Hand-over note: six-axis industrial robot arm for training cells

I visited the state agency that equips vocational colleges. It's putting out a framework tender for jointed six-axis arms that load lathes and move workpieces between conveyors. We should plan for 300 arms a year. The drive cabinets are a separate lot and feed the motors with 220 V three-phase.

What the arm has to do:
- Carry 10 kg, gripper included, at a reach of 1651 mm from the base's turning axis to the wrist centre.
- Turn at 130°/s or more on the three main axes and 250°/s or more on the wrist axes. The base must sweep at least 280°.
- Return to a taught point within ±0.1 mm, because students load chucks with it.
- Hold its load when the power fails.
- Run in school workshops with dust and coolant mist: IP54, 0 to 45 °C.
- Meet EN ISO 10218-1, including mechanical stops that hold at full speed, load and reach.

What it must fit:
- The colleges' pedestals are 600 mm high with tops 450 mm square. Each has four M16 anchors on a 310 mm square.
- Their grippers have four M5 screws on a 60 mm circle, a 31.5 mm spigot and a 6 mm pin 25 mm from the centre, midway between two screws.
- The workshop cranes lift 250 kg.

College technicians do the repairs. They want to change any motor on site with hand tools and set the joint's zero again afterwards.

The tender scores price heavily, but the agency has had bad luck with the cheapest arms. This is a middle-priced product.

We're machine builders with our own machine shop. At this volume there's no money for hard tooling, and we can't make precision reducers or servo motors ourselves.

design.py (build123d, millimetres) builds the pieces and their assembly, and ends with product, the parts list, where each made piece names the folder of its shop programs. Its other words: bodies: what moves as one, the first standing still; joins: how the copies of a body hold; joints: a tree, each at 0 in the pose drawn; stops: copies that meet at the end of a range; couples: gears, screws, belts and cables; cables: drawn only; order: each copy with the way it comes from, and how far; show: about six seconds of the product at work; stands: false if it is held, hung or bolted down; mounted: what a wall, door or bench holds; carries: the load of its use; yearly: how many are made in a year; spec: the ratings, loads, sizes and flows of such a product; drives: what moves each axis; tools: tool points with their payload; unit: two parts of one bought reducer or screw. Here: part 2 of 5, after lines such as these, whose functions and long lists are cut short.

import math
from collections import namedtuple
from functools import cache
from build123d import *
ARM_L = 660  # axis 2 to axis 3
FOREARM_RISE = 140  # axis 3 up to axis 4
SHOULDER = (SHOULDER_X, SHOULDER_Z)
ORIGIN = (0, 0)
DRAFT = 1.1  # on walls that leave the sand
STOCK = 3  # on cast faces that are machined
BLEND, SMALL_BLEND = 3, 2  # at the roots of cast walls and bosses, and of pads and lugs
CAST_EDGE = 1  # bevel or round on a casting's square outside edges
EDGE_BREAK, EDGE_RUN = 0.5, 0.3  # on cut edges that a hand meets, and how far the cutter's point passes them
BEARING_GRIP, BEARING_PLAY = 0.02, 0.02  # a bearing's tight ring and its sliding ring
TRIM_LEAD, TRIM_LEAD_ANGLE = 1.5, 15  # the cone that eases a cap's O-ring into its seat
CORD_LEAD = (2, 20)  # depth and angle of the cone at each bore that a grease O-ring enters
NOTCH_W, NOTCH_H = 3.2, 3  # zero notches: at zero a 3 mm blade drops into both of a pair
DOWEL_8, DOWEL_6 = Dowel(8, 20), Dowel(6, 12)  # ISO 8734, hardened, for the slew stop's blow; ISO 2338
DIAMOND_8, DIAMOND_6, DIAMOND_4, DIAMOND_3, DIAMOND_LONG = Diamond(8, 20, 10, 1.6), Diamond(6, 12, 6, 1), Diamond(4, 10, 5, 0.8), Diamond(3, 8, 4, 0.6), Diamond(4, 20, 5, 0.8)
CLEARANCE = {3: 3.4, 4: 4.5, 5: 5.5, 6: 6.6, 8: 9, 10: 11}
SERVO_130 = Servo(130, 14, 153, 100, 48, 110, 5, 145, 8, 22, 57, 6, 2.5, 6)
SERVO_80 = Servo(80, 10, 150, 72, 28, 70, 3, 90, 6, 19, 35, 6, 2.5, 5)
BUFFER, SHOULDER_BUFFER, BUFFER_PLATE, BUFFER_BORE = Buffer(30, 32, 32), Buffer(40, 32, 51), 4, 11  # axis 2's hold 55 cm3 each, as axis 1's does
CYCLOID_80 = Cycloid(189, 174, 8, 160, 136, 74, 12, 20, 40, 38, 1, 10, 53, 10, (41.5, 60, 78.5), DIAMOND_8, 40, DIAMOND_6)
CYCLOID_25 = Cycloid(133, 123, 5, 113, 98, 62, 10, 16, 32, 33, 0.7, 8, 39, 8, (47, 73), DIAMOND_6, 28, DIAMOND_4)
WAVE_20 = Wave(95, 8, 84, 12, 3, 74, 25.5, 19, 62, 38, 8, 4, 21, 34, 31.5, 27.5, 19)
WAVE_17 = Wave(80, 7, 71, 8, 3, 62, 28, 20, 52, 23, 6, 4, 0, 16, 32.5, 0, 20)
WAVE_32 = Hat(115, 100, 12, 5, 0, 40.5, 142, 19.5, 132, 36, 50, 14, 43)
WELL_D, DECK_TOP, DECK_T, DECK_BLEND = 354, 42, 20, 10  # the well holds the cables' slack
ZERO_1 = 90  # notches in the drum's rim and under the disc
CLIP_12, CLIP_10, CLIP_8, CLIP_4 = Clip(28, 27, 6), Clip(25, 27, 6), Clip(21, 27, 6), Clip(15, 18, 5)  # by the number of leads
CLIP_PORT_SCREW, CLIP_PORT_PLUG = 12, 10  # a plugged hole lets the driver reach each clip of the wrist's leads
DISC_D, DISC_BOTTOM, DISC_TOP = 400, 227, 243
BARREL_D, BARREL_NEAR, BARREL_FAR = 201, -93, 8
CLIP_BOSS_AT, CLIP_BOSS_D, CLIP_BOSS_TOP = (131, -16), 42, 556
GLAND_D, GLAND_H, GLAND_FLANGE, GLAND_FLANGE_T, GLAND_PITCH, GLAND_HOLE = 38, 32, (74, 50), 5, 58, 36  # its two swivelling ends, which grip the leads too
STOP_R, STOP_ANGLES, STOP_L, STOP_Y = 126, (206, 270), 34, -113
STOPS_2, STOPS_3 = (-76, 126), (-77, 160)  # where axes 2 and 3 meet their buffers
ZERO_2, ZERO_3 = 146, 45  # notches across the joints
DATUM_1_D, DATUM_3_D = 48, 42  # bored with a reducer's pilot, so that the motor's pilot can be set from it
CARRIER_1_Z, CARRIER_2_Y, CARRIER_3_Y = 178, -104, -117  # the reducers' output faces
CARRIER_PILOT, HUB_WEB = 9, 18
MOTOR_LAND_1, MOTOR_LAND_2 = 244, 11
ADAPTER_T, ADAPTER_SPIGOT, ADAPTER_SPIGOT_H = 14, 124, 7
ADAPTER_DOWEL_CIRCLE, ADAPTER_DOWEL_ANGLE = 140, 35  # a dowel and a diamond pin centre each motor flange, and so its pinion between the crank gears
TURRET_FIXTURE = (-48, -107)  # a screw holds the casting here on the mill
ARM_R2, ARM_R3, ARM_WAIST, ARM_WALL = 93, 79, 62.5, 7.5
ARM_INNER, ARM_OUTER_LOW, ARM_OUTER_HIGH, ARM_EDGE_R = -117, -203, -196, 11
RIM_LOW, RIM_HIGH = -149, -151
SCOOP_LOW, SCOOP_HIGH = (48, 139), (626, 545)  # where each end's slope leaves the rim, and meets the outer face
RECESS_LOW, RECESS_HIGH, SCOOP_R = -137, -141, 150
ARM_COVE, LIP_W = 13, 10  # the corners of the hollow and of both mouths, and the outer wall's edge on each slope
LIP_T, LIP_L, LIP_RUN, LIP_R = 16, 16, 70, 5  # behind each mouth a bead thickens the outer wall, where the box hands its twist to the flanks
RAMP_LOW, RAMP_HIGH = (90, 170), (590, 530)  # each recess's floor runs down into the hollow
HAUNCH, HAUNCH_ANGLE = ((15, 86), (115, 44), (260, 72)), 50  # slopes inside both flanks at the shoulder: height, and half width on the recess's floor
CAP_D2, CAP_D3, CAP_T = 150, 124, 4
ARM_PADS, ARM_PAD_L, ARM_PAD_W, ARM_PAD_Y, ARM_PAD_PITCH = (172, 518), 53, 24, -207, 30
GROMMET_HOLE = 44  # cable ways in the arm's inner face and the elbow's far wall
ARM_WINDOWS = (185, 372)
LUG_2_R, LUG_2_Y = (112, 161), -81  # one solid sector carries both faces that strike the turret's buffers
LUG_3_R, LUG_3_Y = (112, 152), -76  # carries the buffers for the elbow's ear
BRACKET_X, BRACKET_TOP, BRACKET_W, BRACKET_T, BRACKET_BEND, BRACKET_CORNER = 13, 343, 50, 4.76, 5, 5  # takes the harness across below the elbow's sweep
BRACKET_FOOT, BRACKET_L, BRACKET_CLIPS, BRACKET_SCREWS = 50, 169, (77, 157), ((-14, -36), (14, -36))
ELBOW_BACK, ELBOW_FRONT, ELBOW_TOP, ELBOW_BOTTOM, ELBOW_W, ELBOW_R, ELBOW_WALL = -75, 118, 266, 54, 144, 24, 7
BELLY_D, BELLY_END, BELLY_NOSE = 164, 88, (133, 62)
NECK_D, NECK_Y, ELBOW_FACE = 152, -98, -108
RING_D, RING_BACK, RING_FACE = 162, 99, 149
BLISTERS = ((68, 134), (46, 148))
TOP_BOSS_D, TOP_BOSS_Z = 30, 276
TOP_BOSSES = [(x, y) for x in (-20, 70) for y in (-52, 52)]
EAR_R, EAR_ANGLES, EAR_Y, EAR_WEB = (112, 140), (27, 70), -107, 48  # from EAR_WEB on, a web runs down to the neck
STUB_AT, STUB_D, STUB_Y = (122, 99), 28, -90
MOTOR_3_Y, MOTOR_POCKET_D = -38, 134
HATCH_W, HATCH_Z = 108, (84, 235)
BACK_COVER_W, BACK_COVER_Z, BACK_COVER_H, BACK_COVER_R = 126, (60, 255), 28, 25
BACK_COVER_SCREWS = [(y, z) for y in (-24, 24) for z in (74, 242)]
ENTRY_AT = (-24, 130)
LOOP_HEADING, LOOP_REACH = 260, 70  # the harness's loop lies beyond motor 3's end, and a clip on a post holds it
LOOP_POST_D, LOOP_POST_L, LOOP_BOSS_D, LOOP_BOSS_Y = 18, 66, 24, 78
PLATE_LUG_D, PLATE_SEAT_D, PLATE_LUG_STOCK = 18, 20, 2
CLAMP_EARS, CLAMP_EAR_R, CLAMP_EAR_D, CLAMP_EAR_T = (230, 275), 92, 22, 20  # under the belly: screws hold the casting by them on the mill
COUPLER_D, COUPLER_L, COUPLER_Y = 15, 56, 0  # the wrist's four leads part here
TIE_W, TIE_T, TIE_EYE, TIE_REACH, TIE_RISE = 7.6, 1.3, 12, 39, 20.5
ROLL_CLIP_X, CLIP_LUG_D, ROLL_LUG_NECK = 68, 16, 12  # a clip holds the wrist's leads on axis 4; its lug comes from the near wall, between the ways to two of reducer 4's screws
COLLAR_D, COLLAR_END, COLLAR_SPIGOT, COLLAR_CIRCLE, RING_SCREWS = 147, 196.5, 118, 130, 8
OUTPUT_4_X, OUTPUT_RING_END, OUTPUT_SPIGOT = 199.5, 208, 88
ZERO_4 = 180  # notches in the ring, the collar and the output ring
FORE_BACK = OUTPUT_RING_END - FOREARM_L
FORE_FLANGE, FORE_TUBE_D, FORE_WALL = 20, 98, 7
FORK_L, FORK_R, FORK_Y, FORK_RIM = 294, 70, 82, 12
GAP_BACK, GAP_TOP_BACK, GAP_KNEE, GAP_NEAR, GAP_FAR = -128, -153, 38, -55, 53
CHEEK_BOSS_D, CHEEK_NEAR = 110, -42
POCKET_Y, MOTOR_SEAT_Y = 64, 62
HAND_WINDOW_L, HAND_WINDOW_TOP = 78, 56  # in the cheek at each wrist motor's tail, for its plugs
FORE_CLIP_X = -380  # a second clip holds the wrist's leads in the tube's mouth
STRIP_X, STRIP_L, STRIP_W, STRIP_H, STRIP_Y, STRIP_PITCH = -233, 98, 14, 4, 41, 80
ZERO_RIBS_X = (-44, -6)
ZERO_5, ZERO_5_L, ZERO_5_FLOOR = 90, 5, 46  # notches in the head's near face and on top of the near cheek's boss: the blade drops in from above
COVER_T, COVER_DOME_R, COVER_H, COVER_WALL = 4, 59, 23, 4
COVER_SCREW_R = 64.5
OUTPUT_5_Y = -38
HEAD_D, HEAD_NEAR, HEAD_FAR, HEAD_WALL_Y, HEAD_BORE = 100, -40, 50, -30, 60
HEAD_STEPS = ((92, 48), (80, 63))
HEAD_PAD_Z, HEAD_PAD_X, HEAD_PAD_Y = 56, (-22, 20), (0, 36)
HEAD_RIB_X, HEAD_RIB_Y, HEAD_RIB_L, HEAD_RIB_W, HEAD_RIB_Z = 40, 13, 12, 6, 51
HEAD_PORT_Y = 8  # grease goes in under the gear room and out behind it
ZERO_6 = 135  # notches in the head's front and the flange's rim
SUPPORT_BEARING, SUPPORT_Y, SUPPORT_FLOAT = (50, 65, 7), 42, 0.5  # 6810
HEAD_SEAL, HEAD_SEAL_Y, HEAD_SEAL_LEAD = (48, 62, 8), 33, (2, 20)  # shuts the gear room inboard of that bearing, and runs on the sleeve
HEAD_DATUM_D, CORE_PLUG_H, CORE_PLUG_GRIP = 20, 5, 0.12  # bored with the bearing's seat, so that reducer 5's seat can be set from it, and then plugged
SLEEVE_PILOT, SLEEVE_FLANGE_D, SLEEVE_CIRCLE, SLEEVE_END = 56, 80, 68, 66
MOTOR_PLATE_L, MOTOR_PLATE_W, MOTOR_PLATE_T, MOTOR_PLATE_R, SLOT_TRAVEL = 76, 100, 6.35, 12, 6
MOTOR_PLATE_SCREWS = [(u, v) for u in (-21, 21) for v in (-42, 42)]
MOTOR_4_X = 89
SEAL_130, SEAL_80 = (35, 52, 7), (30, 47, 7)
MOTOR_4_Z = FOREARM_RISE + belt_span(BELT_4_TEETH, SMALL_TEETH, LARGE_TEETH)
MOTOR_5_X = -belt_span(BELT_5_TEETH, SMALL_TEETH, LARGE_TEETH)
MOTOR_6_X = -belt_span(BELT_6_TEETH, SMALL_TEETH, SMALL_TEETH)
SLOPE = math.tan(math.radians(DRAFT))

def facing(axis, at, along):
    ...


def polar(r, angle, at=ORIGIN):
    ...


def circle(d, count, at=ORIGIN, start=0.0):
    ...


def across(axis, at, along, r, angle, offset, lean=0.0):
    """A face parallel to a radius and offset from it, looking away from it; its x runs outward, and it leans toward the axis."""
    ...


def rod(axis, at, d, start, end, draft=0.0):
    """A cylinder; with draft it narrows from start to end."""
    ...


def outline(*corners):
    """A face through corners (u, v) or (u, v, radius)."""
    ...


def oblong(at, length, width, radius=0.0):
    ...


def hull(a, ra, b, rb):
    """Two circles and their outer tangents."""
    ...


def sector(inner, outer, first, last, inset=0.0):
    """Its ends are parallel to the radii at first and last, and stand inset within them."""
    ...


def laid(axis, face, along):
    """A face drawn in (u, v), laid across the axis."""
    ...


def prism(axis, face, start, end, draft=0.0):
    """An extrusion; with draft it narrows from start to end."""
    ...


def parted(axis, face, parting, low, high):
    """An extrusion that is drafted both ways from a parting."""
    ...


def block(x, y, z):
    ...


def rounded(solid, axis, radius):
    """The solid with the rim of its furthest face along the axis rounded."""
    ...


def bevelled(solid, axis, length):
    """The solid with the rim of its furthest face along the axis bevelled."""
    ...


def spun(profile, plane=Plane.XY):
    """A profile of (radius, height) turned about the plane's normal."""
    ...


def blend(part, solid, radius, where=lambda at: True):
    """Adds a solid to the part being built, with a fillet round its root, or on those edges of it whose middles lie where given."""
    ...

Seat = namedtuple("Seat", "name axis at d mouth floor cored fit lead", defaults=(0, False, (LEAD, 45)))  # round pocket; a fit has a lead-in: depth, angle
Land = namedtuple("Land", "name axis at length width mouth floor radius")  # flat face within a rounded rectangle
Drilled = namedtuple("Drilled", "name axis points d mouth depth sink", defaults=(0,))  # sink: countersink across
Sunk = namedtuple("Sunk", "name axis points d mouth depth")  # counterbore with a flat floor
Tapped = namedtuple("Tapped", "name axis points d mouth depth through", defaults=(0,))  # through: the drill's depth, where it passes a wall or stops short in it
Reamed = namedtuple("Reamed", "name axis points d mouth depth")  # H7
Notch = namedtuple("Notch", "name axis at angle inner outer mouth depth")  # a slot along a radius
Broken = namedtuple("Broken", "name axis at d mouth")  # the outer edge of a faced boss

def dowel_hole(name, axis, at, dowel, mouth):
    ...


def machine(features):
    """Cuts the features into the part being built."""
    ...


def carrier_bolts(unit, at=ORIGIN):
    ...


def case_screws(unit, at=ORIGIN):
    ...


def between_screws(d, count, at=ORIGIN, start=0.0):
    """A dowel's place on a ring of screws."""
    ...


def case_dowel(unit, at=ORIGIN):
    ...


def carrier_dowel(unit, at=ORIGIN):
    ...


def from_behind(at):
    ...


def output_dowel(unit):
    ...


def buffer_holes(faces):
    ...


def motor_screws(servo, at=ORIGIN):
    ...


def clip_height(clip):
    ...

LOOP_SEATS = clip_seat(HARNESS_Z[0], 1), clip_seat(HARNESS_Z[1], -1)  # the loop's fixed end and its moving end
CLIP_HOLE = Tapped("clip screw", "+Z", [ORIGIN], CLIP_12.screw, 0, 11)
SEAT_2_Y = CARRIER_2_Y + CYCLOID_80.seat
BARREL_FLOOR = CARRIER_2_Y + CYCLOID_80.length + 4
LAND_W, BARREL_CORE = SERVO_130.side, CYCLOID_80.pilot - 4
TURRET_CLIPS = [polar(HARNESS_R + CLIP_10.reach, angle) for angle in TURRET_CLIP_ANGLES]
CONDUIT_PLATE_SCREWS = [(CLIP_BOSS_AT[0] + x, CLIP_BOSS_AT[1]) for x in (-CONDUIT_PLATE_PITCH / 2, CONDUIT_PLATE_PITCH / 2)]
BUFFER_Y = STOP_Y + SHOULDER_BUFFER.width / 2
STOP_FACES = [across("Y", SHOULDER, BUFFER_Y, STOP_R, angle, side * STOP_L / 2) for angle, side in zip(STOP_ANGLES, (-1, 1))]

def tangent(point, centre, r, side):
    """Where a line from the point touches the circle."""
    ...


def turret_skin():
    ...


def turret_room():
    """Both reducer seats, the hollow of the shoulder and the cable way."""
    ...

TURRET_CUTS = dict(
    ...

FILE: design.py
    bolts=Drilled("carrier bolts", "-Z", carrier_bolts(CYCLOID_80), CLEARANCE[10], CARRIER_1_Z, HUB_WEB + 1),
    motor_1=Tapped("motor 1 screws", "+Z", motor_screws(SERVO_130), 8, MOTOR_LAND_1, 25),
    rim=Seat("barrel face", "-Y", SHOULDER, BARREL_D + 2, BARREL_NEAR - STOCK, BARREL_NEAR, CYCLOID_80.flange_d - 2 * STOCK),
    flange=Seat("reducer face", "-Y", SHOULDER, CYCLOID_80.flange_d + 1, BARREL_NEAR, SEAT_2_Y, BARREL_CORE),
    pilot=Seat("reducer pilot", "-Y", SHOULDER, CYCLOID_80.pilot, SEAT_2_Y, BARREL_FLOOR - 6, BARREL_CORE, True, CORD_LEAD),
    case=Tapped("reducer screws", "-Y", case_screws(CYCLOID_80, SHOULDER), 8, SEAT_2_Y, 18),
    land_2=Land("motor 2 land", "+Y", SHOULDER, LAND_W + 2, LAND_W + 2, MOTOR_LAND_2 + STOCK, MOTOR_LAND_2, 25),
    recess_2=Seat("motor flange 2 pilot", "-Y", SHOULDER, ADAPTER_SPIGOT, BARREL_FLOOR, MOTOR_LAND_2 + STOCK + 0.5, ADAPTER_SPIGOT - 2 * STOCK, True),
    lead_2=Seat("motor flange 2 pilot, lead-in", "+Y", SHOULDER, ADAPTER_SPIGOT, MOTOR_LAND_2, MOTOR_LAND_2 - CORD_LEAD[0] - 1, ADAPTER_SPIGOT, True, CORD_LEAD),
    motor_2=Tapped("motor 2 screws", "+Y", motor_screws(SERVO_130, SHOULDER), 8, MOTOR_LAND_2 + STOCK, 28),
    mouths_2=Drilled("their mouths", "+Y", motor_screws(SERVO_130, SHOULDER), 14, MOTOR_LAND_2 + STOCK, STOCK + 4.5),
    clips=Tapped("cable clips", "+Z", TURRET_CLIPS, 6, DISC_TOP, DISC_TOP - DISC_BOTTOM, DISC_TOP - DISC_BOTTOM),
    fixture=Drilled("fixture hole", "+Z", [TURRET_FIXTURE], CLEARANCE[6], DISC_TOP, DISC_TOP - DISC_BOTTOM),
    boss=Tapped("conduit plate", "+Z", CONDUIT_PLATE_SCREWS, 6, CLIP_BOSS_TOP, 12),
    datum=Seat("datum bore", "-Z", ORIGIN, DATUM_1_D, CARRIER_1_Z, CARRIER_1_Z + HUB_WEB + STOCK + 0.5, 44, True),
    dowel_1=dowel_hole("carrier dowel", "-Z", carrier_dowel(CYCLOID_80), CYCLOID_80.dowel, CARRIER_1_Z),
    dowel_2=dowel_hole("reducer dowel", "-Y", case_dowel(CYCLOID_80, SHOULDER), CYCLOID_80.case_dowel, SEAT_2_Y),
    flange_dowels_1=Reamed("motor flange 1 dowels", "+Z", circle(ADAPTER_DOWEL_CIRCLE, 2, ORIGIN, 90 - ADAPTER_DOWEL_ANGLE), DOWEL_6.d, MOTOR_LAND_1, DOWEL_6.length / 2),
    flange_dowels_2=Reamed("motor flange 2 dowels", "+Y", circle(ADAPTER_DOWEL_CIRCLE, 2, SHOULDER, 90 + ADAPTER_DOWEL_ANGLE), DOWEL_6.d, MOTOR_LAND_2, DOWEL_6.length / 2),
    zero_1=Notch("zero notch of axis 1", "-Z", ORIGIN, ZERO_1, WELL_D / 2, DISC_D / 2, DISC_BOTTOM, NOTCH_H),
    zero_2=Notch("zero notch of axis 2", "-Y", SHOULDER, ZERO_2, CYCLOID_80.flange_d / 2 - NOTCH_W, BARREL_D / 2, BARREL_NEAR, NOTCH_H),
)


def make_turret():
    with BuildPart() as turret:
        add(turret_skin())
        add(turret_room(), mode=Mode.SUBTRACT)
        machine(TURRET_CUTS.values())
        buffer_holes(STOP_FACES)
        with Locations(LOOP_SEATS[1]):
            machine([CLIP_HOLE])
    return turret.part


# ================================================================ lower arm, from axis 2
ELBOW = (0, ARM_L)
HUB_2_FACE, HUB_3_FACE = CARRIER_2_Y + CARRIER_PILOT, CARRIER_3_Y + CARRIER_PILOT - 2
HUB_3_WEB, ARM_PARTING = 11, ARM_INNER - CAST_EDGE
ARM_PAD_HOLES = [(x, z) for z in ARM_PADS for x in (-ARM_PAD_PITCH / 2, ARM_PAD_PITCH / 2)]
BRACKET_HOLES = [(BRACKET_X + x, BRACKET_TOP + z) for x, z in BRACKET_SCREWS]
GLAND_Z, GROMMET_Z = ARM_WINDOWS
GLAND_SCREWS = [(-GLAND_PITCH / 2, 0), (GLAND_PITCH / 2, 0)]
PINION_ROOMS = (9, 7)  # milled under each carrier's face, 3 clear of the pinion's screw
LUG_2_ANGLES, LUG_3_ANGLES = (STOP_ANGLES[1] + STOPS_2[1] - 360, STOP_ANGLES[0] + STOPS_2[0]), (EAR_ANGLES[1] + STOPS_3[1], EAR_ANGLES[0] + STOPS_3[0] + 360)
BUFFER_3_Y = LUG_3_Y - BUFFER.width / 2
LUG_3_FACES = [across("+Y", ELBOW, BUFFER_3_Y, sum(EAR_R) / 2, angle, side * BUFFER.height, -DRAFT) * Rot(180, 0, 0) for angle, side in zip(LUG_3_ANGLES, (1, -1))]


def arm_outline(inset):
    """Both end circles, joined by hollow flanks that touch them."""
    low, high, flank = ARM_R2 - ARM_WAIST, ARM_R3 - ARM_WAIST, 2000.0
    for _ in range(30):
        rise = [math.sqrt(step * (2 * flank + 2 * ARM_WAIST + step)) for step in (low, high)]
        flank *= (ARM_L / sum(rise)) ** 2
    a = polar(ARM_R2 - inset, math.degrees(math.atan2(rise[0], flank + ARM_WAIST)))
    b = polar(ARM_R3 - inset, -math.degrees(math.atan2(rise[1], flank + ARM_WAIST)), ELBOW)
    arcs = [(a, (ARM_WAIST - inset, rise[0]), b), (b, (0, ARM_L + ARM_R3 - inset), (-b[0], b[1])),
            ((-b[0], b[1]), (inset - ARM_WAIST, rise[0]), (-a[0], a[1])), ((-a[0], a[1]), (0, inset - ARM_R2), a)]
    return Face(Wire([Edge.make_three_point_arc(*arc) for arc in arcs]))


def arm_outer(z):
    return ARM_OUTER_LOW + (ARM_OUTER_HIGH - ARM_OUTER_LOW) * (z - SCOOP_LOW[1]) / (SCOOP_HIGH[1] - SCOOP_LOW[1])


def arm_body(inset, start, end):
    """The outline between two depths, drafted toward the outer face."""
    return Solid.make_loft([laid("Y", arm_outline(inset + (ARM_INNER - y) * SLOPE), y).outer_wire() for y in (start, end)], True)


def arm_beyond(inset):
    """All that lies outside the outer face."""
    return prism("X", outline((arm_outer(-150) + inset, -150), (arm_outer(800) + inset, 800), (-260, 800), (-260, -150)), -150, 150)


def stop_lug(at, radii, angles, inset, level, top):
    """A drafted sector on the inner face; it has its sizes at the buffers' level."""
    sections = [(y, (y - level) * SLOPE) for y in (ARM_PARTING, top)]
    return Solid.make_loft([laid("Y", Pos(*at) * sector(radii[0] + less, radii[1] - less, *angles, inset + less), y).outer_wire() for y, less in sections], True)


@cache
def arm_skin():
    with BuildPart() as arm:
        add(bevelled(arm_body(0, ARM_INNER, ARM_OUTER_LOW - 15), "+Y", CAST_EDGE))
        add(arm_beyond(0), mode=Mode.SUBTRACT)
        fillet(arm.faces().sort_by(Axis.Y)[0].edges(), ARM_EDGE_R)
        for rim, (foot, crest), end in ((RIM_LOW, SCOOP_LOW, -150), (RIM_HIGH, SCOOP_HIGH, 800)):
            past = (rim + 1.2 * (arm_outer(crest) - rim), foot + 1.2 * (crest - foot))
            add(prism("X", outline((rim, end), (rim, foot, SCOOP_R), past, (-260, past[1]), (-260, end)), -150, 150), mode=Mode.SUBTRACT)
        for z in ARM_PADS:
            blend(arm, rounded(prism("Y", oblong((0, z), ARM_PAD_L, ARM_PAD_W, ARM_PAD_W / 2 - 0.5), arm_outer(z) + 2, ARM_PAD_Y, 3), "-Y", 1.5), SMALL_BLEND)
        add(rod("Y", ORIGIN, 2 * ARM_R2 - 1, ARM_PARTING, HUB_2_FACE + STOCK, DRAFT))
        add(rod("Y", ELBOW, 2 * ARM_R3 - 1, ARM_PARTING, HUB_3_FACE + STOCK, DRAFT))
        low, high, crest = ARM_PARTING - 1, LUG_2_Y + 1, GLAND_Z - GLAND_FLANGE[1] / 2 - 2.5  # the lug's top is flat under the conduit's gland
        gland_room = prism("X", outline((low, crest), (high, crest - (high - low) * SLOPE), (high, LUG_2_R[1] + 5), (low, LUG_2_R[1] + 5)), -150, 150)
        add(stop_lug(ORIGIN, LUG_2_R, LUG_2_ANGLES, STOP_L / 2 + SHOULDER_BUFFER.height, BUFFER_Y, LUG_2_Y) - gland_room)
        add(stop_lug(ELBOW, LUG_3_R, LUG_3_ANGLES, BUFFER.height, BUFFER_3_Y, LUG_3_Y))
    return arm.part


def haunch(side):
    """A wedge that runs along the inside of a flank, and carries its pull into the hub."""
    run = 1 / math.tan(math.radians(HAUNCH_ANGLE))
    section = lambda x: outline(*[(side * (x + (RECESS_LOW - y) * run), y) for y in (ARM_OUTER_LOW, ARM_INNER)], (side * 150, ARM_INNER))
    return Solid.make_loft([laid("Z", section(x), z).outer_wire() for z, x in HAUNCH], True)


def lip(crest, sense):
    """The outer wall's inner side at one end of the box: its bead, and the run back to the plain wall."""
    at = lambda run, t, r: (arm_outer(crest + sense * run) + t, crest + sense * run, r)
    return [(-260, crest - sense * LIP_W), at(-LIP_W, LIP_T, LIP_R), at(LIP_L, LIP_T, 10 * LIP_R), at(LIP_RUN, ARM_WALL, 10 * LIP_R)]


@cache
def arm_room():
    """Both recesses, the hollow between them and its two cable windows."""
    with BuildPart() as room:
        add(arm_body(ARM_WALL, ARM_INNER - ARM_WALL, ARM_OUTER_LOW - 15))
        add(prism("X", outline(*lip(SCOOP_LOW[1], 1), *lip(SCOOP_HIGH[1], -1)[::-1]), -150, 150), mode=Mode.SUBTRACT)
        fillet(room.faces().sort_by(Axis.Y)[-1].edges(), 5)
        fillet([e for e in room.edges() if e.length > 250 and e.center().Y < RIM_HIGH], ARM_COVE)
        floor = ARM_INNER - ARM_WALL
        for recess, (start, foot), end in ((RECESS_LOW, RAMP_LOW, -150), (RECESS_HIGH, RAMP_HIGH, 800)):
            add(prism("X", outline((recess, end), (recess, start, 60), (floor, foot), (ARM_INNER, foot), (ARM_INNER, end)), -150, 150), mode=Mode.SUBTRACT)
        add([haunch(side) for side in (-1, 1)], mode=Mode.SUBTRACT)
        add(rod("Y", ORIGIN, ADAPTER_SPIGOT - 4, CARRIER_2_Y - HUB_WEB - STOCK, RECESS_LOW - 1))
        add(rod("Y", ELBOW, CYCLOID_25.carrier - 8, CARRIER_3_Y - HUB_3_WEB - STOCK, RECESS_HIGH - 1))
        add(rod("Y", ORIGIN, CYCLOID_80.carrier - 2 * STOCK, CARRIER_2_Y + STOCK, HUB_2_FACE + STOCK + 1))
        add(rod("Y", ELBOW, CYCLOID_25.carrier - 2 * STOCK, CARRIER_3_Y + STOCK, HUB_3_FACE + STOCK + 1))
        for z in ARM_WINDOWS:
            add(rod("Y", (0, z), GROMMET_HOLE, ARM_INNER + 1, ARM_INNER - ARM_WALL - 1))
    return room.part

ARM_CUTS = dict(
    hub_2=Seat("shoulder hub face", "+Y", ORIGIN, 2 * ARM_R2 + 2, HUB_2_FACE + STOCK, HUB_2_FACE, CYCLOID_80.carrier - 2 * STOCK),
    pilot_2=Seat("carrier 2 pilot", "+Y", ORIGIN, CYCLOID_80.carrier, HUB_2_FACE, CARRIER_2_Y, 0, True, CORD_LEAD),
    hub_3=Seat("elbow hub face", "+Y", ELBOW, 2 * ARM_R3 + 2, HUB_3_FACE + STOCK, HUB_3_FACE, CYCLOID_25.carrier - 2 * STOCK),
    pilot_3=Seat("carrier 3 pilot", "+Y", ELBOW, CYCLOID_25.carrier, HUB_3_FACE, CARRIER_3_Y, 0, True, CORD_LEAD),
    edge_2=Broken("shoulder hub's edge", "+Y", ORIGIN, 2 * ARM_R2 - 1 - 2 * (HUB_2_FACE - ARM_PARTING) * SLOPE, HUB_2_FACE),
    edge_3=Broken("elbow hub's edge", "+Y", ELBOW, 2 * ARM_R3 - 1 - 2 * (HUB_3_FACE - ARM_PARTING) * SLOPE, HUB_3_FACE),
    bolts_2=Drilled("carrier 2 bolts", "+Y", carrier_bolts(CYCLOID_80), CLEARANCE[10], CARRIER_2_Y, HUB_WEB + 1),
    bolts_3=Drilled("carrier 3 bolts", "+Y", carrier_bolts(CYCLOID_25, ELBOW), CLEARANCE[8], CARRIER_3_Y, HUB_3_WEB + 1),
    room_2=Seat("room for pinion 2's screw", "+Y", ORIGIN, 30, CARRIER_2_Y, CARRIER_2_Y - PINION_ROOMS[0]),
    room_3=Seat("room for pinion 3's screw", "+Y", ELBOW, 30, CARRIER_3_Y, CARRIER_3_Y - PINION_ROOMS[1]),
    dowel_2=dowel_hole("carrier 2 dowel", "+Y", carrier_dowel(CYCLOID_80), CYCLOID_80.dowel, CARRIER_2_Y),
    dowel_3=dowel_hole("carrier 3 dowel", "+Y", carrier_dowel(CYCLOID_25, ELBOW), CYCLOID_25.dowel, CARRIER_3_Y),
    zero_2=Notch("zero notch of axis 2", "+Y", ORIGIN, ZERO_2, ARM_R2 - 8, ARM_R2, HUB_2_FACE, NOTCH_H),
    zero_3=Notch("zero notch of axis 3", "+Y", ELBOW, ZERO_3, ARM_R3 - 9, ARM_R3, HUB_3_FACE, NOTCH_H),
    bracket=Tapped("harness bracket", "+Y", BRACKET_HOLES, 6, ARM_INNER, ARM_WALL, ARM_WALL),
    gland=Tapped("conduit gland", "+Y", [(x, GLAND_Z) for x, _ in GLAND_SCREWS], 5, ARM_INNER, ARM_WALL, ARM_WALL),
    port_2=Tapped("grease port 2", "+Y", [polar(25, 0)], 6, CARRIER_2_Y, HUB_WEB + STOCK, HUB_WEB + STOCK),
    port_3=Tapped("grease port 3", "+Y", [polar(25, 0, ELBOW)], 6, CARRIER_3_Y, HUB_3_WEB + STOCK, HUB_3_WEB + STOCK),
    cap_2=Seat("shoulder cap seat", "-Y", ORIGIN, CAP_D2, RECESS_LOW, RECESS_LOW + CAP_T, ADAPTER_SPIGOT - 4, True, (TRIM_LEAD, TRIM_LEAD_ANGLE)),
    heads_2=Seat("bolt heads 2", "-Y", ORIGIN, ADAPTER_SPIGOT + 2, RECESS_LOW + CAP_T, CARRIER_2_Y - HUB_WEB),
    cap_3=Seat("elbow cap seat", "-Y", ELBOW, CAP_D3, RECESS_HIGH, RECESS_HIGH + CAP_T, CYCLOID_25.carrier - 8, True, (TRIM_LEAD, TRIM_LEAD_ANGLE)),
    heads_3=Seat("bolt heads 3", "-Y", ELBOW, CYCLOID_25.carrier - 2, RECESS_HIGH + CAP_T, CARRIER_3_Y - HUB_3_WEB),
    pads=Tapped("accessory pads", "-Y", ARM_PAD_HOLES, 6, ARM_PAD_Y, 25, 25),
    fixture=Drilled("fixture holes", "+Y", ARM_PAD_HOLES[2:], CLEARANCE[6], LUG_3_Y, LUG_3_Y - ARM_INNER + ARM_WALL),  # in line with the upper pad's
)


def make_lower_arm():
    with BuildPart() as arm:
        add(arm_skin())
        add(arm_room(), mode=Mode.SUBTRACT)
        machine(ARM_CUTS.values())
        buffer_holes(LUG_3_FACES)
    return arm.part


# ================================================================ elbow, from axis 3
AXIS_4, MOTOR_4 = (0, FOREARM_RISE), (0, MOTOR_4_Z)
SEAT_3_Y = CARRIER_3_Y + CYCLOID_25.seat
BELLY_FLOOR = CARRIER_3_Y + CYCLOID_25.length + 2
BELLY_PORT = (0, BELLY_FLOOR - 3)  # under the belly, into the grease room behind reducer 3
BELLY_PORT_Z = -BELLY_D / 2 - BELLY_PORT[1] * SLOPE
PLATE_4_X = MOTOR_4_X + MOTOR_PLATE_T
PLATE_4_SCREWS = [(v, MOTOR_4_Z + u) for u, v in MOTOR_PLATE_SCREWS]
COLLAR_SCREWS = circle(COLLAR_CIRCLE, RING_SCREWS, AXIS_4, 180 / RING_SCREWS)
COUPLER_CLIP, COUPLER_LUG_X, COUPLER_LUG_T = (COUPLER_Y, ENTRY_AT[1] - TIE_REACH), ENTRY_AT[0] + TIE_RISE, 11
ROLL_CLIP, CLIP_LUG_Y = (ROLL_CLIP_X, FOREARM_RISE - CLIP_4.reach), -clip_height(CLIP_4)
LOOP_AT = polar(LOOP_REACH, LOOP_HEADING, ENTRY_AT)
LOOP_POST, LOOP_POST_Y = polar(CLIP_8.reach, LOOP_HEADING - 90, LOOP_AT), LOOP_BOSS_Y + LOOP_POST_L
LOOP_Y = LOOP_POST_Y + clip_height(CLIP_8)
CLAMP_HOLES = [polar(CLAMP_EAR_R, angle) for angle in CLAMP_EARS]


def belly_outline(inset):
    r, nose = BELLY_D / 2 - inset, (BELLY_NOSE[0] - 1.2 * inset, BELLY_NOSE[1])
    touch = tangent(nose, ORIGIN, r, -1)
    ceiling = FOREARM_RISE - 50 - 1.5 * inset
    top = [touch, nose, (nose[0], ceiling), (0, ceiling), (0, r)]
    return Face(Wire([*Wire.make_polygon(top, close=False).edges(), Edge.make_three_point_arc((0, r), (-r, 0), touch)]))


def elbow_section():
    half = ELBOW_W / 2
    fall = half * SLOPE
    return outline((-half, ELBOW_BOTTOM + fall, 12), (0, ELBOW_BOTTOM), (half, ELBOW_BOTTOM + fall, 12), (half, ELBOW_TOP - fall, ELBOW_R), (0, ELBOW_TOP), (-half, ELBOW_TOP - fall, ELBOW_R))


@cache
def elbow_skin():
    half = ELBOW_W / 2
    with BuildPart() as elbow:
        add(rounded(prism("X", elbow_section(), ELBOW_BACK - STOCK, ELBOW_FRONT), "+X", 8))
        add(rounded(parted("Y", belly_outline(0), 0, -half + 1, BELLY_END), "+Y", 6))
        add(rounded(rod("Y", ORIGIN, BELLY_D - 3, -half + 2, NECK_Y, DRAFT), "-Y", CAST_EDGE))
        add(rod("Y", ORIGIN, NECK_D, NECK_Y, ELBOW_FACE - STOCK, DRAFT))
        add(block((-BELLY_D, ELBOW_BACK - STOCK), (-ELBOW_W, ELBOW_W), (-BELLY_D, BELLY_D)), mode=Mode.SUBTRACT)
        for d, end in BLISTERS:
            blend(elbow, rounded(rod("X", MOTOR_4, d, ELBOW_FRONT - 5, end), "+X", 3), 3)
        blend(elbow, rounded(rod("X", AXIS_4, RING_D, RING_BACK, RING_FACE + STOCK), "-X", 4), BLEND, lambda at: at.Z > FOREARM_RISE - 30 and abs(at.Y) > 40)
        for at in TOP_BOSSES:
            blend(elbow, rounded(rod("Z", at, TOP_BOSS_D, ELBOW_TOP - 20, TOP_BOSS_Z, DRAFT), "+Z", 1.5), 3)
        root, tip = sector(EAR_R[0] - 1, EAR_R[1] + 1, EAR_ANGLES[0] - 0.5, EAR_ANGLES[1] + 0.5), sector(*EAR_R, *EAR_ANGLES)
        blend(elbow, rounded(Solid.make_loft([laid("Y", root, 6 - half).outer_wire(), laid("Y", tip, EAR_Y).outer_wire()], True), "-Y", 1.5), SMALL_BLEND)
        webs = ((NECK_D / 2, 0, 6 - half), (NECK_D / 2 + 2, 1, NECK_Y + 2), (EAR_R[0] - 2, 1.5, EAR_Y + 2))
        add(Solid.make_loft([laid("Y", sector(r, EAR_R[0] + 2, EAR_WEB, EAR_ANGLES[1], inset), y).outer_wire() for r, inset, y in webs], True))
        add(rounded(prism("Y", hull(LOOP_POST, LOOP_BOSS_D / 2, ORIGIN, LOOP_BOSS_D), 0, LOOP_BOSS_Y, DRAFT), "+Y", 1))
        for angle in CLAMP_EARS:
            add(parted("Y", hull(polar(BELLY_D / 2 - 8, angle), CLAMP_EAR_D / 2 + 3, polar(CLAMP_EAR_R, angle), CLAMP_EAR_D / 2), 0, -CLAMP_EAR_T / 2, CLAMP_EAR_T / 2))
        add(rounded(rod("Y", STUB_AT, STUB_D + 1, -half + 10, STUB_Y, DRAFT), "-Y", 2))
    return elbow.part


@cache
def elbow_room():
    """The box with the belt's recess, the motor pocket and the reducer seat."""
    unit, half, front = CYCLOID_25, ELBOW_W / 2 - ELBOW_WALL, ELBOW_FRONT - ELBOW_WALL
    low, high = ELBOW_BOTTOM + ELBOW_WALL + 2, ELBOW_TOP - ELBOW_WALL - 1
    with BuildPart() as room:
        add(prism("X", oblong((0, (low + high) / 2), 2 * half, high - low, ELBOW_R - ELBOW_WALL), ELBOW_BACK + 16, front))
        add(prism("Y", belly_outline(ELBOW_WALL + 2), 2 - half, half - 2))
        add(rod("Y", ORIGIN, MOTOR_POCKET_D + 2 * ELBOW_WALL + 4, -half - 1, half + 1), mode=Mode.SUBTRACT)
        add(prism("X", oblong((0, sum(HATCH_Z) / 2), HATCH_W, HATCH_Z[1] - HATCH_Z[0], 8), ELBOW_BACK - STOCK - 1, ELBOW_BACK + 17))
        for y, z in PLATE_4_SCREWS:  # lugs for the motor plate, and a straight way to each through the hatch
            add(rod("X", (y, z), PLATE_SEAT_D + 2, ELBOW_BACK - STOCK - 1, ELBOW_BACK + 17))
            add(rod("X", (y, z), PLATE_LUG_D, PLATE_4_X - PLATE_LUG_STOCK, front + 1), mode=Mode.SUBTRACT)
            add(prism("X", hull((y, z), 6, (math.copysign(half + 2, y), z), 6), PLATE_4_X + 2, front + 1), mode=Mode.SUBTRACT)
        add(prism("X", hull(COUPLER_CLIP, 7, (COUPLER_Y, MOTOR_POCKET_D / 2), 7), COUPLER_LUG_X, COUPLER_LUG_X + COUPLER_LUG_T), mode=Mode.SUBTRACT)
        heel, (under, over) = ROLL_CLIP[1] - CLIP_LUG_D / 2, (FOREARM_RISE + side * ROLL_LUG_NECK / 2 for side in (-1, 1))
        lug = outline((CLIP_LUG_Y, heel), (CLIP_LUG_Y, over), (-half - 1, over), (-half - 1, under), (CLIP_LUG_Y - 28, under, 5), (CLIP_LUG_Y - 14, heel, 5))
        add(prism("X", lug, ROLL_CLIP_X - CLIP_LUG_D / 2, ROLL_CLIP_X + CLIP_LUG_D / 2), mode=Mode.SUBTRACT)
        for at in TOP_BOSSES:
            add(rod("Z", at, 18, high + 1, high - 5), mode=Mode.SUBTRACT)
        add(rod("X", AXIS_4, COLLAR_SPIGOT - 2 * STOCK, front - 1, RING_FACE + STOCK + 1))
        add(prism("X", hull(AXIS_4, 42, MOTOR_4, 26), front - 1, BLISTERS[0][1] - 4.5))
        add(rod("X", MOTOR_4, 20, front, BLISTERS[1][1] - 6))
        add(rod("Y", ENTRY_AT, GROMMET_HOLE, half - 1, ELBOW_W / 2 + 1))
        wide, narrow, pocket = unit.flange_d / 2 - STOCK, unit.pilot / 2 - STOCK, MOTOR_POCKET_D / 2
        add(spun([(0, ELBOW_FACE - STOCK - 1), (wide, ELBOW_FACE - STOCK - 1), (wide, SEAT_3_Y - STOCK), (narrow, SEAT_3_Y - STOCK), (narrow, BELLY_FLOOR - STOCK), (19, BELLY_FLOOR - STOCK),
                  (19, MOTOR_3_Y + STOCK), (pocket - 12, MOTOR_3_Y + STOCK), (pocket - 8, MOTOR_3_Y - 2), (pocket, MOTOR_3_Y - 2, 4),
                  (pocket, BELLY_END - CAST_EDGE), (pocket + CAST_EDGE, BELLY_END), (pocket + CAST_EDGE, BELLY_END + 1), (0, BELLY_END + 1)], facing("+Y", ORIGIN, 0)))
    return room.part


ELBOW_CUTS = dict(
    rim=Seat("barrel face", "-Y", ORIGIN, NECK_D + 2, ELBOW_FACE - STOCK, ELBOW_FACE, CYCLOID_25.flange_d - 2 * STOCK),
    rim_edge=Broken("barrel's edge", "-Y", ORIGIN, NECK_D - 2 * (NECK_Y - ELBOW_FACE) * SLOPE, ELBOW_FACE),
    flange=Seat("reducer face", "-Y", ORIGIN, CYCLOID_25.flange_d + 1, ELBOW_FACE, SEAT_3_Y, CYCLOID_25.pilot - 2 * STOCK),
    pilot=Seat("reducer pilot", "-Y", ORIGIN, CYCLOID_25.pilot, SEAT_3_Y, BELLY_FLOOR, 38, True, CORD_LEAD),
    seal=Seat("shaft seal", "-Y", ORIGIN, SEAL_80[1], BELLY_FLOOR, BELLY_FLOOR + SEAL_80[2], 38, True),
    case=Tapped("reducer screws", "-Y", case_screws(CYCLOID_25), 5, SEAT_3_Y, 12),
    land=Seat("motor 3 land", "+Y", ORIGIN, MOTOR_POCKET_D - 18, MOTOR_3_Y + STOCK, MOTOR_3_Y, SERVO_80.pilot - 4),
    spigot=Seat("motor 3 pilot", "+Y", ORIGIN, SERVO_80.pilot, MOTOR_3_Y, MOTOR_3_Y - SERVO_80.pilot_h - 0.5, 38, True),
    motor=Tapped("motor 3 screws", "+Y", motor_screws(SERVO_80), 6, MOTOR_3_Y, 9.6, 11.5),
    port=Tapped("grease port", "-Z", [BELLY_PORT], 6, BELLY_PORT_Z - 0.1, 8, -BELLY_PORT_Z - CYCLOID_25.pilot / 2 + 0.5),
    clip=Tapped("tie for the couplers", "-X", [COUPLER_CLIP], 6, COUPLER_LUG_X, COUPLER_LUG_T, COUPLER_LUG_T),
    clip_port=Tapped("way to the leads' clip", "+Y", [ROLL_CLIP], CLIP_PORT_SCREW, ELBOW_W / 2, ELBOW_WALL, ELBOW_WALL),
    roll_clip=Tapped("clip of the wrist's leads", "+Y", [ROLL_CLIP], CLIP_4.screw, CLIP_LUG_Y, 10),
    ring=Seat("collar face", "+X", AXIS_4, RING_D + 2, RING_FACE + STOCK, RING_FACE, COLLAR_SPIGOT - 2 * STOCK),
    ring_edge=Broken("ring's edge", "+X", AXIS_4, RING_D, RING_FACE),
    collar=Seat("collar pilot", "+X", AXIS_4, COLLAR_SPIGOT, RING_FACE, RING_FACE - 7, COLLAR_SPIGOT - 2 * STOCK, True),
    collar_screws=Tapped("collar screws", "+X", COLLAR_SCREWS, 6, RING_FACE, 14),
    back=Land("cover face", "-X", ((ELBOW_FACE + BELLY_END) / 2, ELBOW_TOP / 2 - 18), BELLY_END - ELBOW_FACE + 10, ELBOW_TOP + 44, ELBOW_BACK - STOCK, ELBOW_BACK, 0),
    cover=Tapped("cover screws", "-X", BACK_COVER_SCREWS, 4, ELBOW_BACK, 10),
    lugs=Sunk("seats of the motor plate", "-X", PLATE_4_SCREWS, PLATE_SEAT_D, PLATE_4_X - PLATE_LUG_STOCK, PLATE_LUG_STOCK),
    plate=Tapped("motor plate screws", "-X", PLATE_4_SCREWS, 5, PLATE_4_X, 11),
    top=Tapped("accessory bosses", "+Z", TOP_BOSSES, 8, TOP_BOSS_Z, 13),
    post=Tapped("post of the harness clip", "+Y", [LOOP_POST], 6, LOOP_BOSS_Y, 15),
    datum=Seat("datum bore", "-Y", ORIGIN, DATUM_3_D, BELLY_FLOOR + SEAL_80[2], MOTOR_3_Y + STOCK + 0.5, 38),
    dowel_3=dowel_hole("reducer dowel", "-Y", case_dowel(CYCLOID_25), CYCLOID_25.case_dowel, SEAT_3_Y),
    dowel_4=dowel_hole("collar dowel", "+X", polar(COLLAR_CIRCLE / 2, 0, AXIS_4), DOWEL_6, RING_FACE),
    zero_3=Notch("zero notch of axis 3", "-Y", ORIGIN, ZERO_3, CYCLOID_25.flange_d / 2 - NOTCH_W, NECK_D / 2, ELBOW_FACE, NOTCH_H),
    zero_4=Notch("zero notch of axis 4", "+X", AXIS_4, ZERO_4, RING_D / 2 - 8, RING_D / 2, RING_FACE, NOTCH_H),
    ears=Drilled("fixture holes", "+Y", CLAMP_HOLES, CLEARANCE[6], CLAMP_EAR_T / 2, CLAMP_EAR_T),
    across=Drilled("fixture hole across", "+X", [(0, CLAMP_HOLES[1][1])], CLEARANCE[6], CLAMP_HOLES[1][0] + CLAMP_EAR_D / 2 + 2, CLAMP_EAR_D + 5),
)


def make_elbow_housing():
    with BuildPart() as elbow:
        add(elbow_skin())
        add(elbow_room(), mode=Mode.SUBTRACT)
        machine(ELBOW_CUTS.values())
        cover_face = elbow.faces().filter_by(Plane.YZ).group_by(Axis.X)[0].sort_by(Axis.Z)[-1]
        chamfer(cover_face.outer_wire().edges(), EDGE_BREAK)
    return elbow.part


# The rear cover lies on z = 0; u is across the elbow and v is up from the cover's middle.
BACK_COVER_MID, BACK_COVER_L = sum(BACK_COVER_Z) / 2, BACK_COVER_Z[1] - BACK_COVER_Z[0]
BACK_COVER_HOLES = [(y, z - BACK_COVER_MID) for y, z in BACK_COVER_SCREWS]
BACK_COVER_SEAT = 11
BACK_COVER_CUTS = dict(
    face=Land("sealing face", "-Z", ORIGIN, BACK_COVER_W + 4, BACK_COVER_L + 4, -2, 0, 0),
    screws=Drilled("screw holes", "-Z", BACK_COVER_HOLES, CLEARANCE[4], 0, BACK_COVER_SEAT + 1),
    heads=Sunk("screw heads", "+Z", BACK_COVER_HOLES, 8, BACK_COVER_H, BACK_COVER_H - BACK_COVER_SEAT),
)


@cache
def elbow_cover_skin():
    with BuildPart() as cover:
        with BuildSketch(Plane.XY.offset(-2)):
            RectangleRounded(BACK_COVER_W, BACK_COVER_L, BACK_COVER_R + 2)
        extrude(amount=BACK_COVER_H + 2, taper=2)
        fillet(cover.faces().sort_by(Axis.Z)[-1].edges(), BACK_COVER_R - 2)
    return cover.part


@cache
def elbow_cover_room():
    with BuildPart() as room:
        with BuildSketch(Plane.XY.offset(-2)):
            RectangleRounded(BACK_COVER_W - 11, BACK_COVER_L - 11, BACK_COVER_R - 3.5)
        extrude(amount=BACK_COVER_H - 3, taper=2)
        fillet(room.faces().sort_by(Axis.Z)[-1].edges(), BACK_COVER_R - 7)
        for u, v in BACK_COVER_HOLES:  # screw bosses
            add(prism("Z", hull((u, v), 8.5, (u, v + math.copysign(12, v)), 8.5), BACK_COVER_H, -3, 2), mode=Mode.SUBTRACT)
    return room.part


def make_elbow_cover():
    with BuildPart() as cover:
        add(elbow_cover_skin())
        add(elbow_cover_room(), mode=Mode.SUBTRACT)
        machine(BACK_COVER_CUTS.values())
    return cover.part


# ================================================================ forearm, from the wrist centre
FORE_SCREWS, FORE_DOWEL = circle(WAVE_32.out_circle, WAVE_32.screws), between_screws(WAVE_32.out_circle, WAVE_32.screws)  # from behind
SEAT_5_Y = OUTPUT_5_Y - WAVE_20.out_z + WAVE_20.flange
COVER_SCREWS = [*[(-FORK_L * k / 3, z) for k in range(4) for z in (-COVER_SCREW_R, COVER_SCREW_R)], (COVER_SCREW_R, 0), (-FORK_L - COVER_SCREW_R, 0)]
STRIP_HOLES = [(STRIP_X + x, y) for x in (-STRIP_PITCH / 2, STRIP_PITCH / 2) for y in (-STRIP_Y, STRIP_Y)]
SLEEVE_SCREWS, FORE_CLIP = circle(SLEEVE_CIRCLE, 6), (FORE_CLIP_X, 0)


def plate_screws(x):
    return [(x + u, v) for u, v in MOTOR_PLATE_SCREWS]


def stadium(r):
    return hull((-FORK_L, 0), r, ORIGIN, r)


def fork_gap(z):
    """The plan of the gap between the cheeks at height z."""
    flare, ease = max(abs(z) - GAP_KNEE, 0) / (FORK_R - GAP_KNEE), abs(z) * SLOPE
    back, corner = GAP_BACK + flare * (GAP_TOP_BACK - GAP_BACK) - ease, 20 - 17 * flare
    near, far = GAP_NEAR - ease, GAP_FAR + ease
    plan = outline((back, near + corner), (back + corner, near), (FORK_R + 5, near), (FORK_R + 5, far), (back + corner, far), (back, far - corner))
    return laid("Z", plan, z).outer_wire()


@cache
def forearm_skin():
    face, tube = FORE_BACK + FORE_FLANGE, FORE_TUBE_D / 2
    with BuildPart() as forearm:
        add(prism("Y", stadium(FORK_R), -FORK_Y - STOCK, FORK_Y + STOCK))
        blend(forearm, spun([(0, FORE_BACK - STOCK), (COLLAR_D / 2, FORE_BACK - STOCK), (COLLAR_D / 2, face - 0.5, 1), (tube, face + 0.5, 4), (tube, -FORK_L), (0, -FORK_L)], facing("+X", ORIGIN, 0)), 5)
        add(Solid.make_loft([fork_gap(z) for z in (-FORK_R - 1, -GAP_KNEE, 0, GAP_KNEE, FORK_R + 1)], True), mode=Mode.SUBTRACT)
        fillet(forearm.edges(Select.NEW).filter_by_position(Axis.X, GAP_BACK, FORK_R), SMALL_BLEND)
        add(Solid.make_loft([laid("Y", Face(Wire.make_circle(r)), y).outer_wire() for r, y in ((CHEEK_BOSS_D / 2 + 3, GAP_NEAR - 3), (CHEEK_BOSS_D / 2, CHEEK_NEAR))], True))
        for y in (-STRIP_Y, STRIP_Y):
            ends = [(STRIP_X + side * (STRIP_L - STRIP_W) / 2, y) for side in (-1, 1)]
            blend(forearm, rounded(prism("Z", hull(ends[0], STRIP_W / 2, ends[1], STRIP_W / 2), FORK_R - 1, FORK_R + STRIP_H, 5), "+Z", 1.5), SMALL_BLEND)
        for x, ramp in zip(ZERO_RIBS_X, (-14, -8)):  # zero marks of axis 5
            add(prism("Y", outline((x + ramp, FORK_R - 2), (x + 4, FORK_R - 2), (x + 3.5, FORK_R + 5), (x, FORK_R + 5)), GAP_FAR + 4, FORK_Y - 1))
    return forearm.part


@cache
def forearm_room():
    """The tube's bore, the motor bay and a belt pocket in each cheek."""
    r, side = FORK_R - FORE_WALL, POCKET_Y - 10
    nose = [(-FORK_L, r), (GAP_TOP_BACK - 6, r), (GAP_BACK - 9, GAP_KNEE - 4), (GAP_BACK - 9, 4 - GAP_KNEE), (GAP_TOP_BACK - 6, -r), (-FORK_L, -r)]
    with BuildPart() as room:
        add(prism("Y", Face(Wire([*Wire.make_polygon(nose, close=False).edges(), Edge.make_three_point_arc(nose[-1], (-FORK_L - r, 0), nose[0])])), -side, side))
        add(rod("X", ORIGIN, FORE_TUBE_D - 2 * FORE_WALL, FORE_BACK - STOCK - 1, -FORK_L))
        for sign in (-1, 1):
            add(rounded(prism("Y", stadium(FORK_R - FORK_RIM), sign * POCKET_Y, sign * (FORK_Y + STOCK + 1)), "+Y" if sign < 0 else "-Y", 3))
        add(prism("Y", oblong(((MOTOR_5_X + MOTOR_6_X) / 2, 0), MOTOR_6_X - MOTOR_5_X + 72, 68, 5), -POCKET_Y - 1, POCKET_Y + 1))
        for x, sign in ((MOTOR_5_X, -1), (MOTOR_6_X, 1)):  # a notch passes each motor's sockets, and a window opposite lets a hand in to its plugs
            add(prism("Y", oblong((x, 30), 30, 36, 3), 0, sign * (POCKET_Y + 1)))
            window = oblong((x, HAND_WINDOW_TOP / 2), HAND_WINDOW_L, HAND_WINDOW_TOP, 5) & stadium(HAND_WINDOW_TOP + 0.5)
            add(prism("Y", window.face(), 0, -sign * (POCKET_Y + 1)))
        add(rod("Y", FORE_CLIP, CLIP_LUG_D, FORE_WALL / 2 - FORE_TUBE_D / 2, CLIP_LUG_Y, DRAFT), mode=Mode.SUBTRACT)
        add(rod("Y", ORIGIN, WAVE_20.body - 2 * STOCK, CHEEK_NEAR + 1, -POCKET_Y - 1))
        add(rod("Y", ORIGIN, WAVE_20.flange_d - 2 * STOCK, SEAT_5_Y - STOCK, -POCKET_Y - 1))
        add(rod("Y", ORIGIN, SLEEVE_PILOT - 2 * STOCK, GAP_FAR - 1, POCKET_Y + 1))
    return room.part


FORK_MID = (-FORK_L / 2, 0)
FOREARM_CUTS = dict(
    near=Land("near cover face", "-Y", FORK_MID, FORK_L + 2 * FORK_R + 8, 2 * FORK_R + 8, -FORK_Y - STOCK, -FORK_Y, FORK_R),
    near_screws=Tapped("near cover screws", "-Y", COVER_SCREWS, 4, -FORK_Y, 9),
    plate_5=Land("motor 5 plate", "-Y", (MOTOR_5_X, 0), MOTOR_PLATE_L + SLOT_TRAVEL, MOTOR_PLATE_W + 1, -POCKET_Y - 3, -MOTOR_SEAT_Y, MOTOR_PLATE_R + 1),
    plate_5_screws=Tapped("motor 5 plate screws", "-Y", plate_screws(MOTOR_5_X), 5, -MOTOR_SEAT_Y, 8, 8),
    flange=Seat("reducer face", "-Y", ORIGIN, WAVE_20.flange_d + 1, -POCKET_Y, SEAT_5_Y, WAVE_20.body - 2 * STOCK),
    pilot=Seat("reducer pilot", "-Y", ORIGIN, WAVE_20.body, SEAT_5_Y, CHEEK_NEAR + 1, WAVE_20.body - 2 * STOCK, True),
    reducer=Tapped("reducer screws", "-Y", circle(WAVE_20.circle, WAVE_20.screws), 3, SEAT_5_Y, 7, 7),
    far=Land("far cover face", "+Y", FORK_MID, FORK_L + 2 * FORK_R + 8, 2 * FORK_R + 8, FORK_Y + STOCK, FORK_Y, FORK_R),
    far_screws=Tapped("far cover screws", "+Y", COVER_SCREWS, 4, FORK_Y, 9),
    plate_6=Land("motor 6 plate", "+Y", (MOTOR_6_X, 0), MOTOR_PLATE_L + SLOT_TRAVEL, MOTOR_PLATE_W + 1, POCKET_Y + 3, MOTOR_SEAT_Y, MOTOR_PLATE_R + 1),
    plate_6_screws=Tapped("motor 6 plate screws", "+Y", plate_screws(MOTOR_6_X), 5, MOTOR_SEAT_Y, 8, 8),
    sleeve_face=Seat("sleeve face", "+Y", ORIGIN, SLEEVE_FLANGE_D + 2, POCKET_Y, MOTOR_SEAT_Y, SLEEVE_PILOT - 2 * STOCK),
    sleeve=Seat("sleeve pilot", "+Y", ORIGIN, SLEEVE_PILOT, MOTOR_SEAT_Y, GAP_FAR - 1, SLEEVE_PILOT - 2 * STOCK, True),
    sleeve_screws=Tapped("sleeve screws", "+Y", SLEEVE_SCREWS, 4, MOTOR_SEAT_Y, 9, 9),
    back=Seat("flange face", "-X", ORIGIN, COLLAR_D + 2, FORE_BACK - STOCK, FORE_BACK, FORE_TUBE_D - 2 * FORE_WALL),
    spigot=Seat("flange pilot", "-X", ORIGIN, OUTPUT_SPIGOT, FORE_BACK, FORE_BACK + 6, FORE_TUBE_D - 2 * FORE_WALL, True),
    bolts=Tapped("flange screws", "-X", FORE_SCREWS, WAVE_32.screw, FORE_BACK, 13.5),
    dowel_4=dowel_hole("flange dowel", "-X", FORE_DOWEL, DIAMOND_4, FORE_BACK),
    dowel_5=dowel_hole("reducer dowel", "-Y", from_behind(between_screws(WAVE_20.circle, WAVE_20.screws)), DIAMOND_3, SEAT_5_Y),
    clip_port=Tapped("way to the leads' clip", "+Y", [FORE_CLIP], CLIP_PORT_SCREW, FORE_TUBE_D / 2, FORE_WALL + 0.5, FORE_WALL + 0.5),
    clip=Tapped("clip of the wrist's leads", "+Y", [FORE_CLIP], CLIP_4.screw, CLIP_LUG_Y, 10),
    strips=Tapped("accessory strips", "+Z", STRIP_HOLES, 4, FORK_R + STRIP_H, 6),
    zero_5=Notch("zero notch of axis 5", "+Z", (0, CHEEK_NEAR - ZERO_5_L), 90, 0, ZERO_5_L, CHEEK_BOSS_D / 2 + 1, CHEEK_BOSS_D / 2 + 1 - ZERO_5_FLOOR),
)


def make_forearm():
    with BuildPart() as forearm:
        add(forearm_skin())
        add(forearm_room(), mode=Mode.SUBTRACT)
        machine(FOREARM_CUTS.values())
    return forearm.part


# A side cover lies on z = 0, with its middle at the origin.
SIDE_COVER_HOLES = [(x + FORK_L / 2, z) for x, z in COVER_SCREWS]
SIDE_COVER_CUTS = dict(
    face=Land("sealing face", "-Z", ORIGIN, FORK_L + 2 * FORK_R + 8, 2 * FORK_R + 8, -2, 0, FORK_R),
    screws=Drilled("screw holes", "+Z", SIDE_COVER_HOLES, CLEARANCE[4], COVER_T, COVER_T + 1, 9),
)


@cache
def side_cover_skin():
    with BuildPart() as cover:
        with BuildSketch(Plane.XY.offset(-2)):
            SlotCenterToCenter(FORK_L, 2 * FORK_R)
        extrude(amount=COVER_T + 2, taper=DRAFT)
        with BuildSketch(Plane.XY.offset(COVER_T)):
            SlotCenterToCenter(FORK_L, 2 * COVER_DOME_R)
        extrude(amount=COVER_H - COVER_T, taper=5)
        fillet(cover.faces().sort_by(Axis.Z)[-1].edges(), 4)
    return cover.part

@cache
def side_cover_room():
    with BuildPart() as room:
        with BuildSketch(Plane.XY.offset(-2)):
            SlotCenterToCenter(FORK_L, 2 * (COVER_DOME_R - COVER_WALL))
        extrude(amount=COVER_H - COVER_WALL + 2, taper=5)
        fillet(room.faces().sort_by(Axis.Z)[-1].edges(), 2)
    return room.part


def make_side_cover():
    with BuildPart() as cover:
        add(side_cover_skin())
        add(side_cover_room(), mode=Mode.SUBTRACT)
        machine(SIDE_COVER_CUTS.values())
    return cover.part


# ================================================================ wrist head, from the wrist centre
SEAT_6_X = HEAD_STEPS[1][1]
HEAD_PAD_MID = (sum(HEAD_PAD_X) / 2, sum(HEAD_PAD_Y) / 2)


@cache
def head_skin():
    with BuildPart() as head:
        add(rod("Y", ORIGIN, HEAD_D, HEAD_NEAR - 2, HEAD_FAR + 2))
        (wide, shoulder), (narrow, end) = HEAD_STEPS
        add(spun([(0, 0), (wide / 2, 0), (wide / 2, shoulder - 1, 3), (narrow / 2, shoulder + 1, 1.5), (narrow / 2, end + 2), (0, end + 2)], facing("+X", ORIGIN, 0)))
        add(block((-60, 80), (-60, HEAD_NEAR - 2), (-60, 60)), mode=Mode.SUBTRACT)
        blend(head, rounded(prism("Z", oblong(HEAD_PAD_MID, HEAD_PAD_X[1] - HEAD_PAD_X[0], HEAD_PAD_Y[1] - HEAD_PAD_Y[0], 3), 40, HEAD_PAD_Z, 2), "+Z", 1), SMALL_BLEND)
        for y in (-HEAD_RIB_Y, HEAD_RIB_Y):
            blend(head, rounded(prism("Z", oblong((HEAD_RIB_X, y), HEAD_RIB_L, HEAD_RIB_W, 1.5), 38, HEAD_RIB_Z, 2), "+Z", 0.8), 1)
        add(prism("Z", oblong((HEAD_RIB_X + 2, 0), HEAD_RIB_L - 6, 2 * HEAD_RIB_Y), 38, HEAD_RIB_Z - 3, 2))
    return head.part


@cache
def head_room():
    """The gear room on both axes."""
    with BuildPart() as room:
        add(rod("Y", ORIGIN, HEAD_BORE - 4, HEAD_WALL_Y + 2, HEAD_FAR + 3))
        add(rod("X", ORIGIN, 44, 0, SEAT_6_X))
        add(rod("X", ORIGIN, WAVE_17.body - 4, SEAT_6_X - WAVE_17.depth - 1, SEAT_6_X + 3))
    return room.part


HEAD_CUTS = dict(
    near=Land("near face", "-Y", (7, 0), HEAD_D + 24, HEAD_D + 8, HEAD_NEAR - 2, HEAD_NEAR - 0.2, 0),
    output=Seat("reducer 5 output", "-Y", ORIGIN, WAVE_20.out_d, HEAD_NEAR - 0.2, OUTPUT_5_Y, 0, True),
    bolts=Drilled("output screws", "-Y", circle(WAVE_20.out_circle, WAVE_20.out_screws), CLEARANCE[4], OUTPUT_5_Y, 11),
    far=Seat("far face", "+Y", ORIGIN, HEAD_D + 2, HEAD_FAR + 2, HEAD_FAR, HEAD_BORE - 4),
    bearing=Seat("support bearing", "+Y", ORIGIN, SUPPORT_BEARING[1] - BEARING_GRIP, HEAD_FAR, SUPPORT_Y, HEAD_BORE - 4, True),
    seal=Seat("lip seal", "+Y", ORIGIN, HEAD_SEAL[1], SUPPORT_Y, HEAD_SEAL_Y, HEAD_BORE - 4, True, (1, HEAD_SEAL_LEAD[1])),
    room=Seat("gear room", "+Y", ORIGIN, HEAD_BORE, HEAD_SEAL_Y, HEAD_WALL_Y),
    datum=Seat("datum bore", "-Y", ORIGIN, HEAD_DATUM_D, OUTPUT_5_Y, HEAD_WALL_Y + 1, 0, True),
    front=Seat("reducer 6 face", "+X", ORIGIN, HEAD_STEPS[1][0] + 2, SEAT_6_X + 2, SEAT_6_X, WAVE_17.body - 4),
    pilot=Seat("reducer 6 pilot", "+X", ORIGIN, WAVE_17.body, SEAT_6_X, SEAT_6_X - WAVE_17.depth - 1, WAVE_17.body - 4, True, CORD_LEAD),
    reducer=Tapped("reducer 6 screws", "+X", circle(WAVE_17.circle, WAVE_17.screws, ORIGIN, 180 / WAVE_17.screws), 3, SEAT_6_X, 11),
    pad=Tapped("gauge pad", "+Z", [(HEAD_PAD_MID[0] + x, HEAD_PAD_MID[1] + 6) for x in (-8, 8)], 3, HEAD_PAD_Z, 6),
    fill=Tapped("grease port, in", "-Z", [(0, HEAD_PORT_Y)], 6, -HEAD_D / 2, 8, (HEAD_D - HEAD_BORE) / 2 + 1),
    vent=Tapped("grease port, out", "-X", [(HEAD_PORT_Y, 0)], 6, -HEAD_D / 2, 8, (HEAD_D - HEAD_BORE) / 2 + 1),
    dowel_5=Reamed("output dowel", "-Y", [from_behind(output_dowel(WAVE_20))], DIAMOND_4.d, OUTPUT_5_Y, HEAD_WALL_Y - OUTPUT_5_Y + 1),
    dowel_6=dowel_hole("reducer 6 dowel", "+X", between_screws(WAVE_17.circle, WAVE_17.screws, start=180 / WAVE_17.screws), DIAMOND_3, SEAT_6_X),
    zero=Notch("zero notch of axis 6", "+X", ORIGIN, ZERO_6, HEAD_STEPS[1][0] / 2 - 3, HEAD_STEPS[1][0] / 2, SEAT_6_X, NOTCH_H),
    zero_5=Notch("zero notch of axis 5", "-Y", ORIGIN, ZERO_5, HEAD_D / 2 - 8, HEAD_D / 2, HEAD_NEAR - 0.2, NOTCH_H),
)


def make_wrist_head():
    with BuildPart() as head:
        add(head_skin())
        add(head_room(), mode=Mode.SUBTRACT)
        machine(HEAD_CUTS.values())
    return head.part
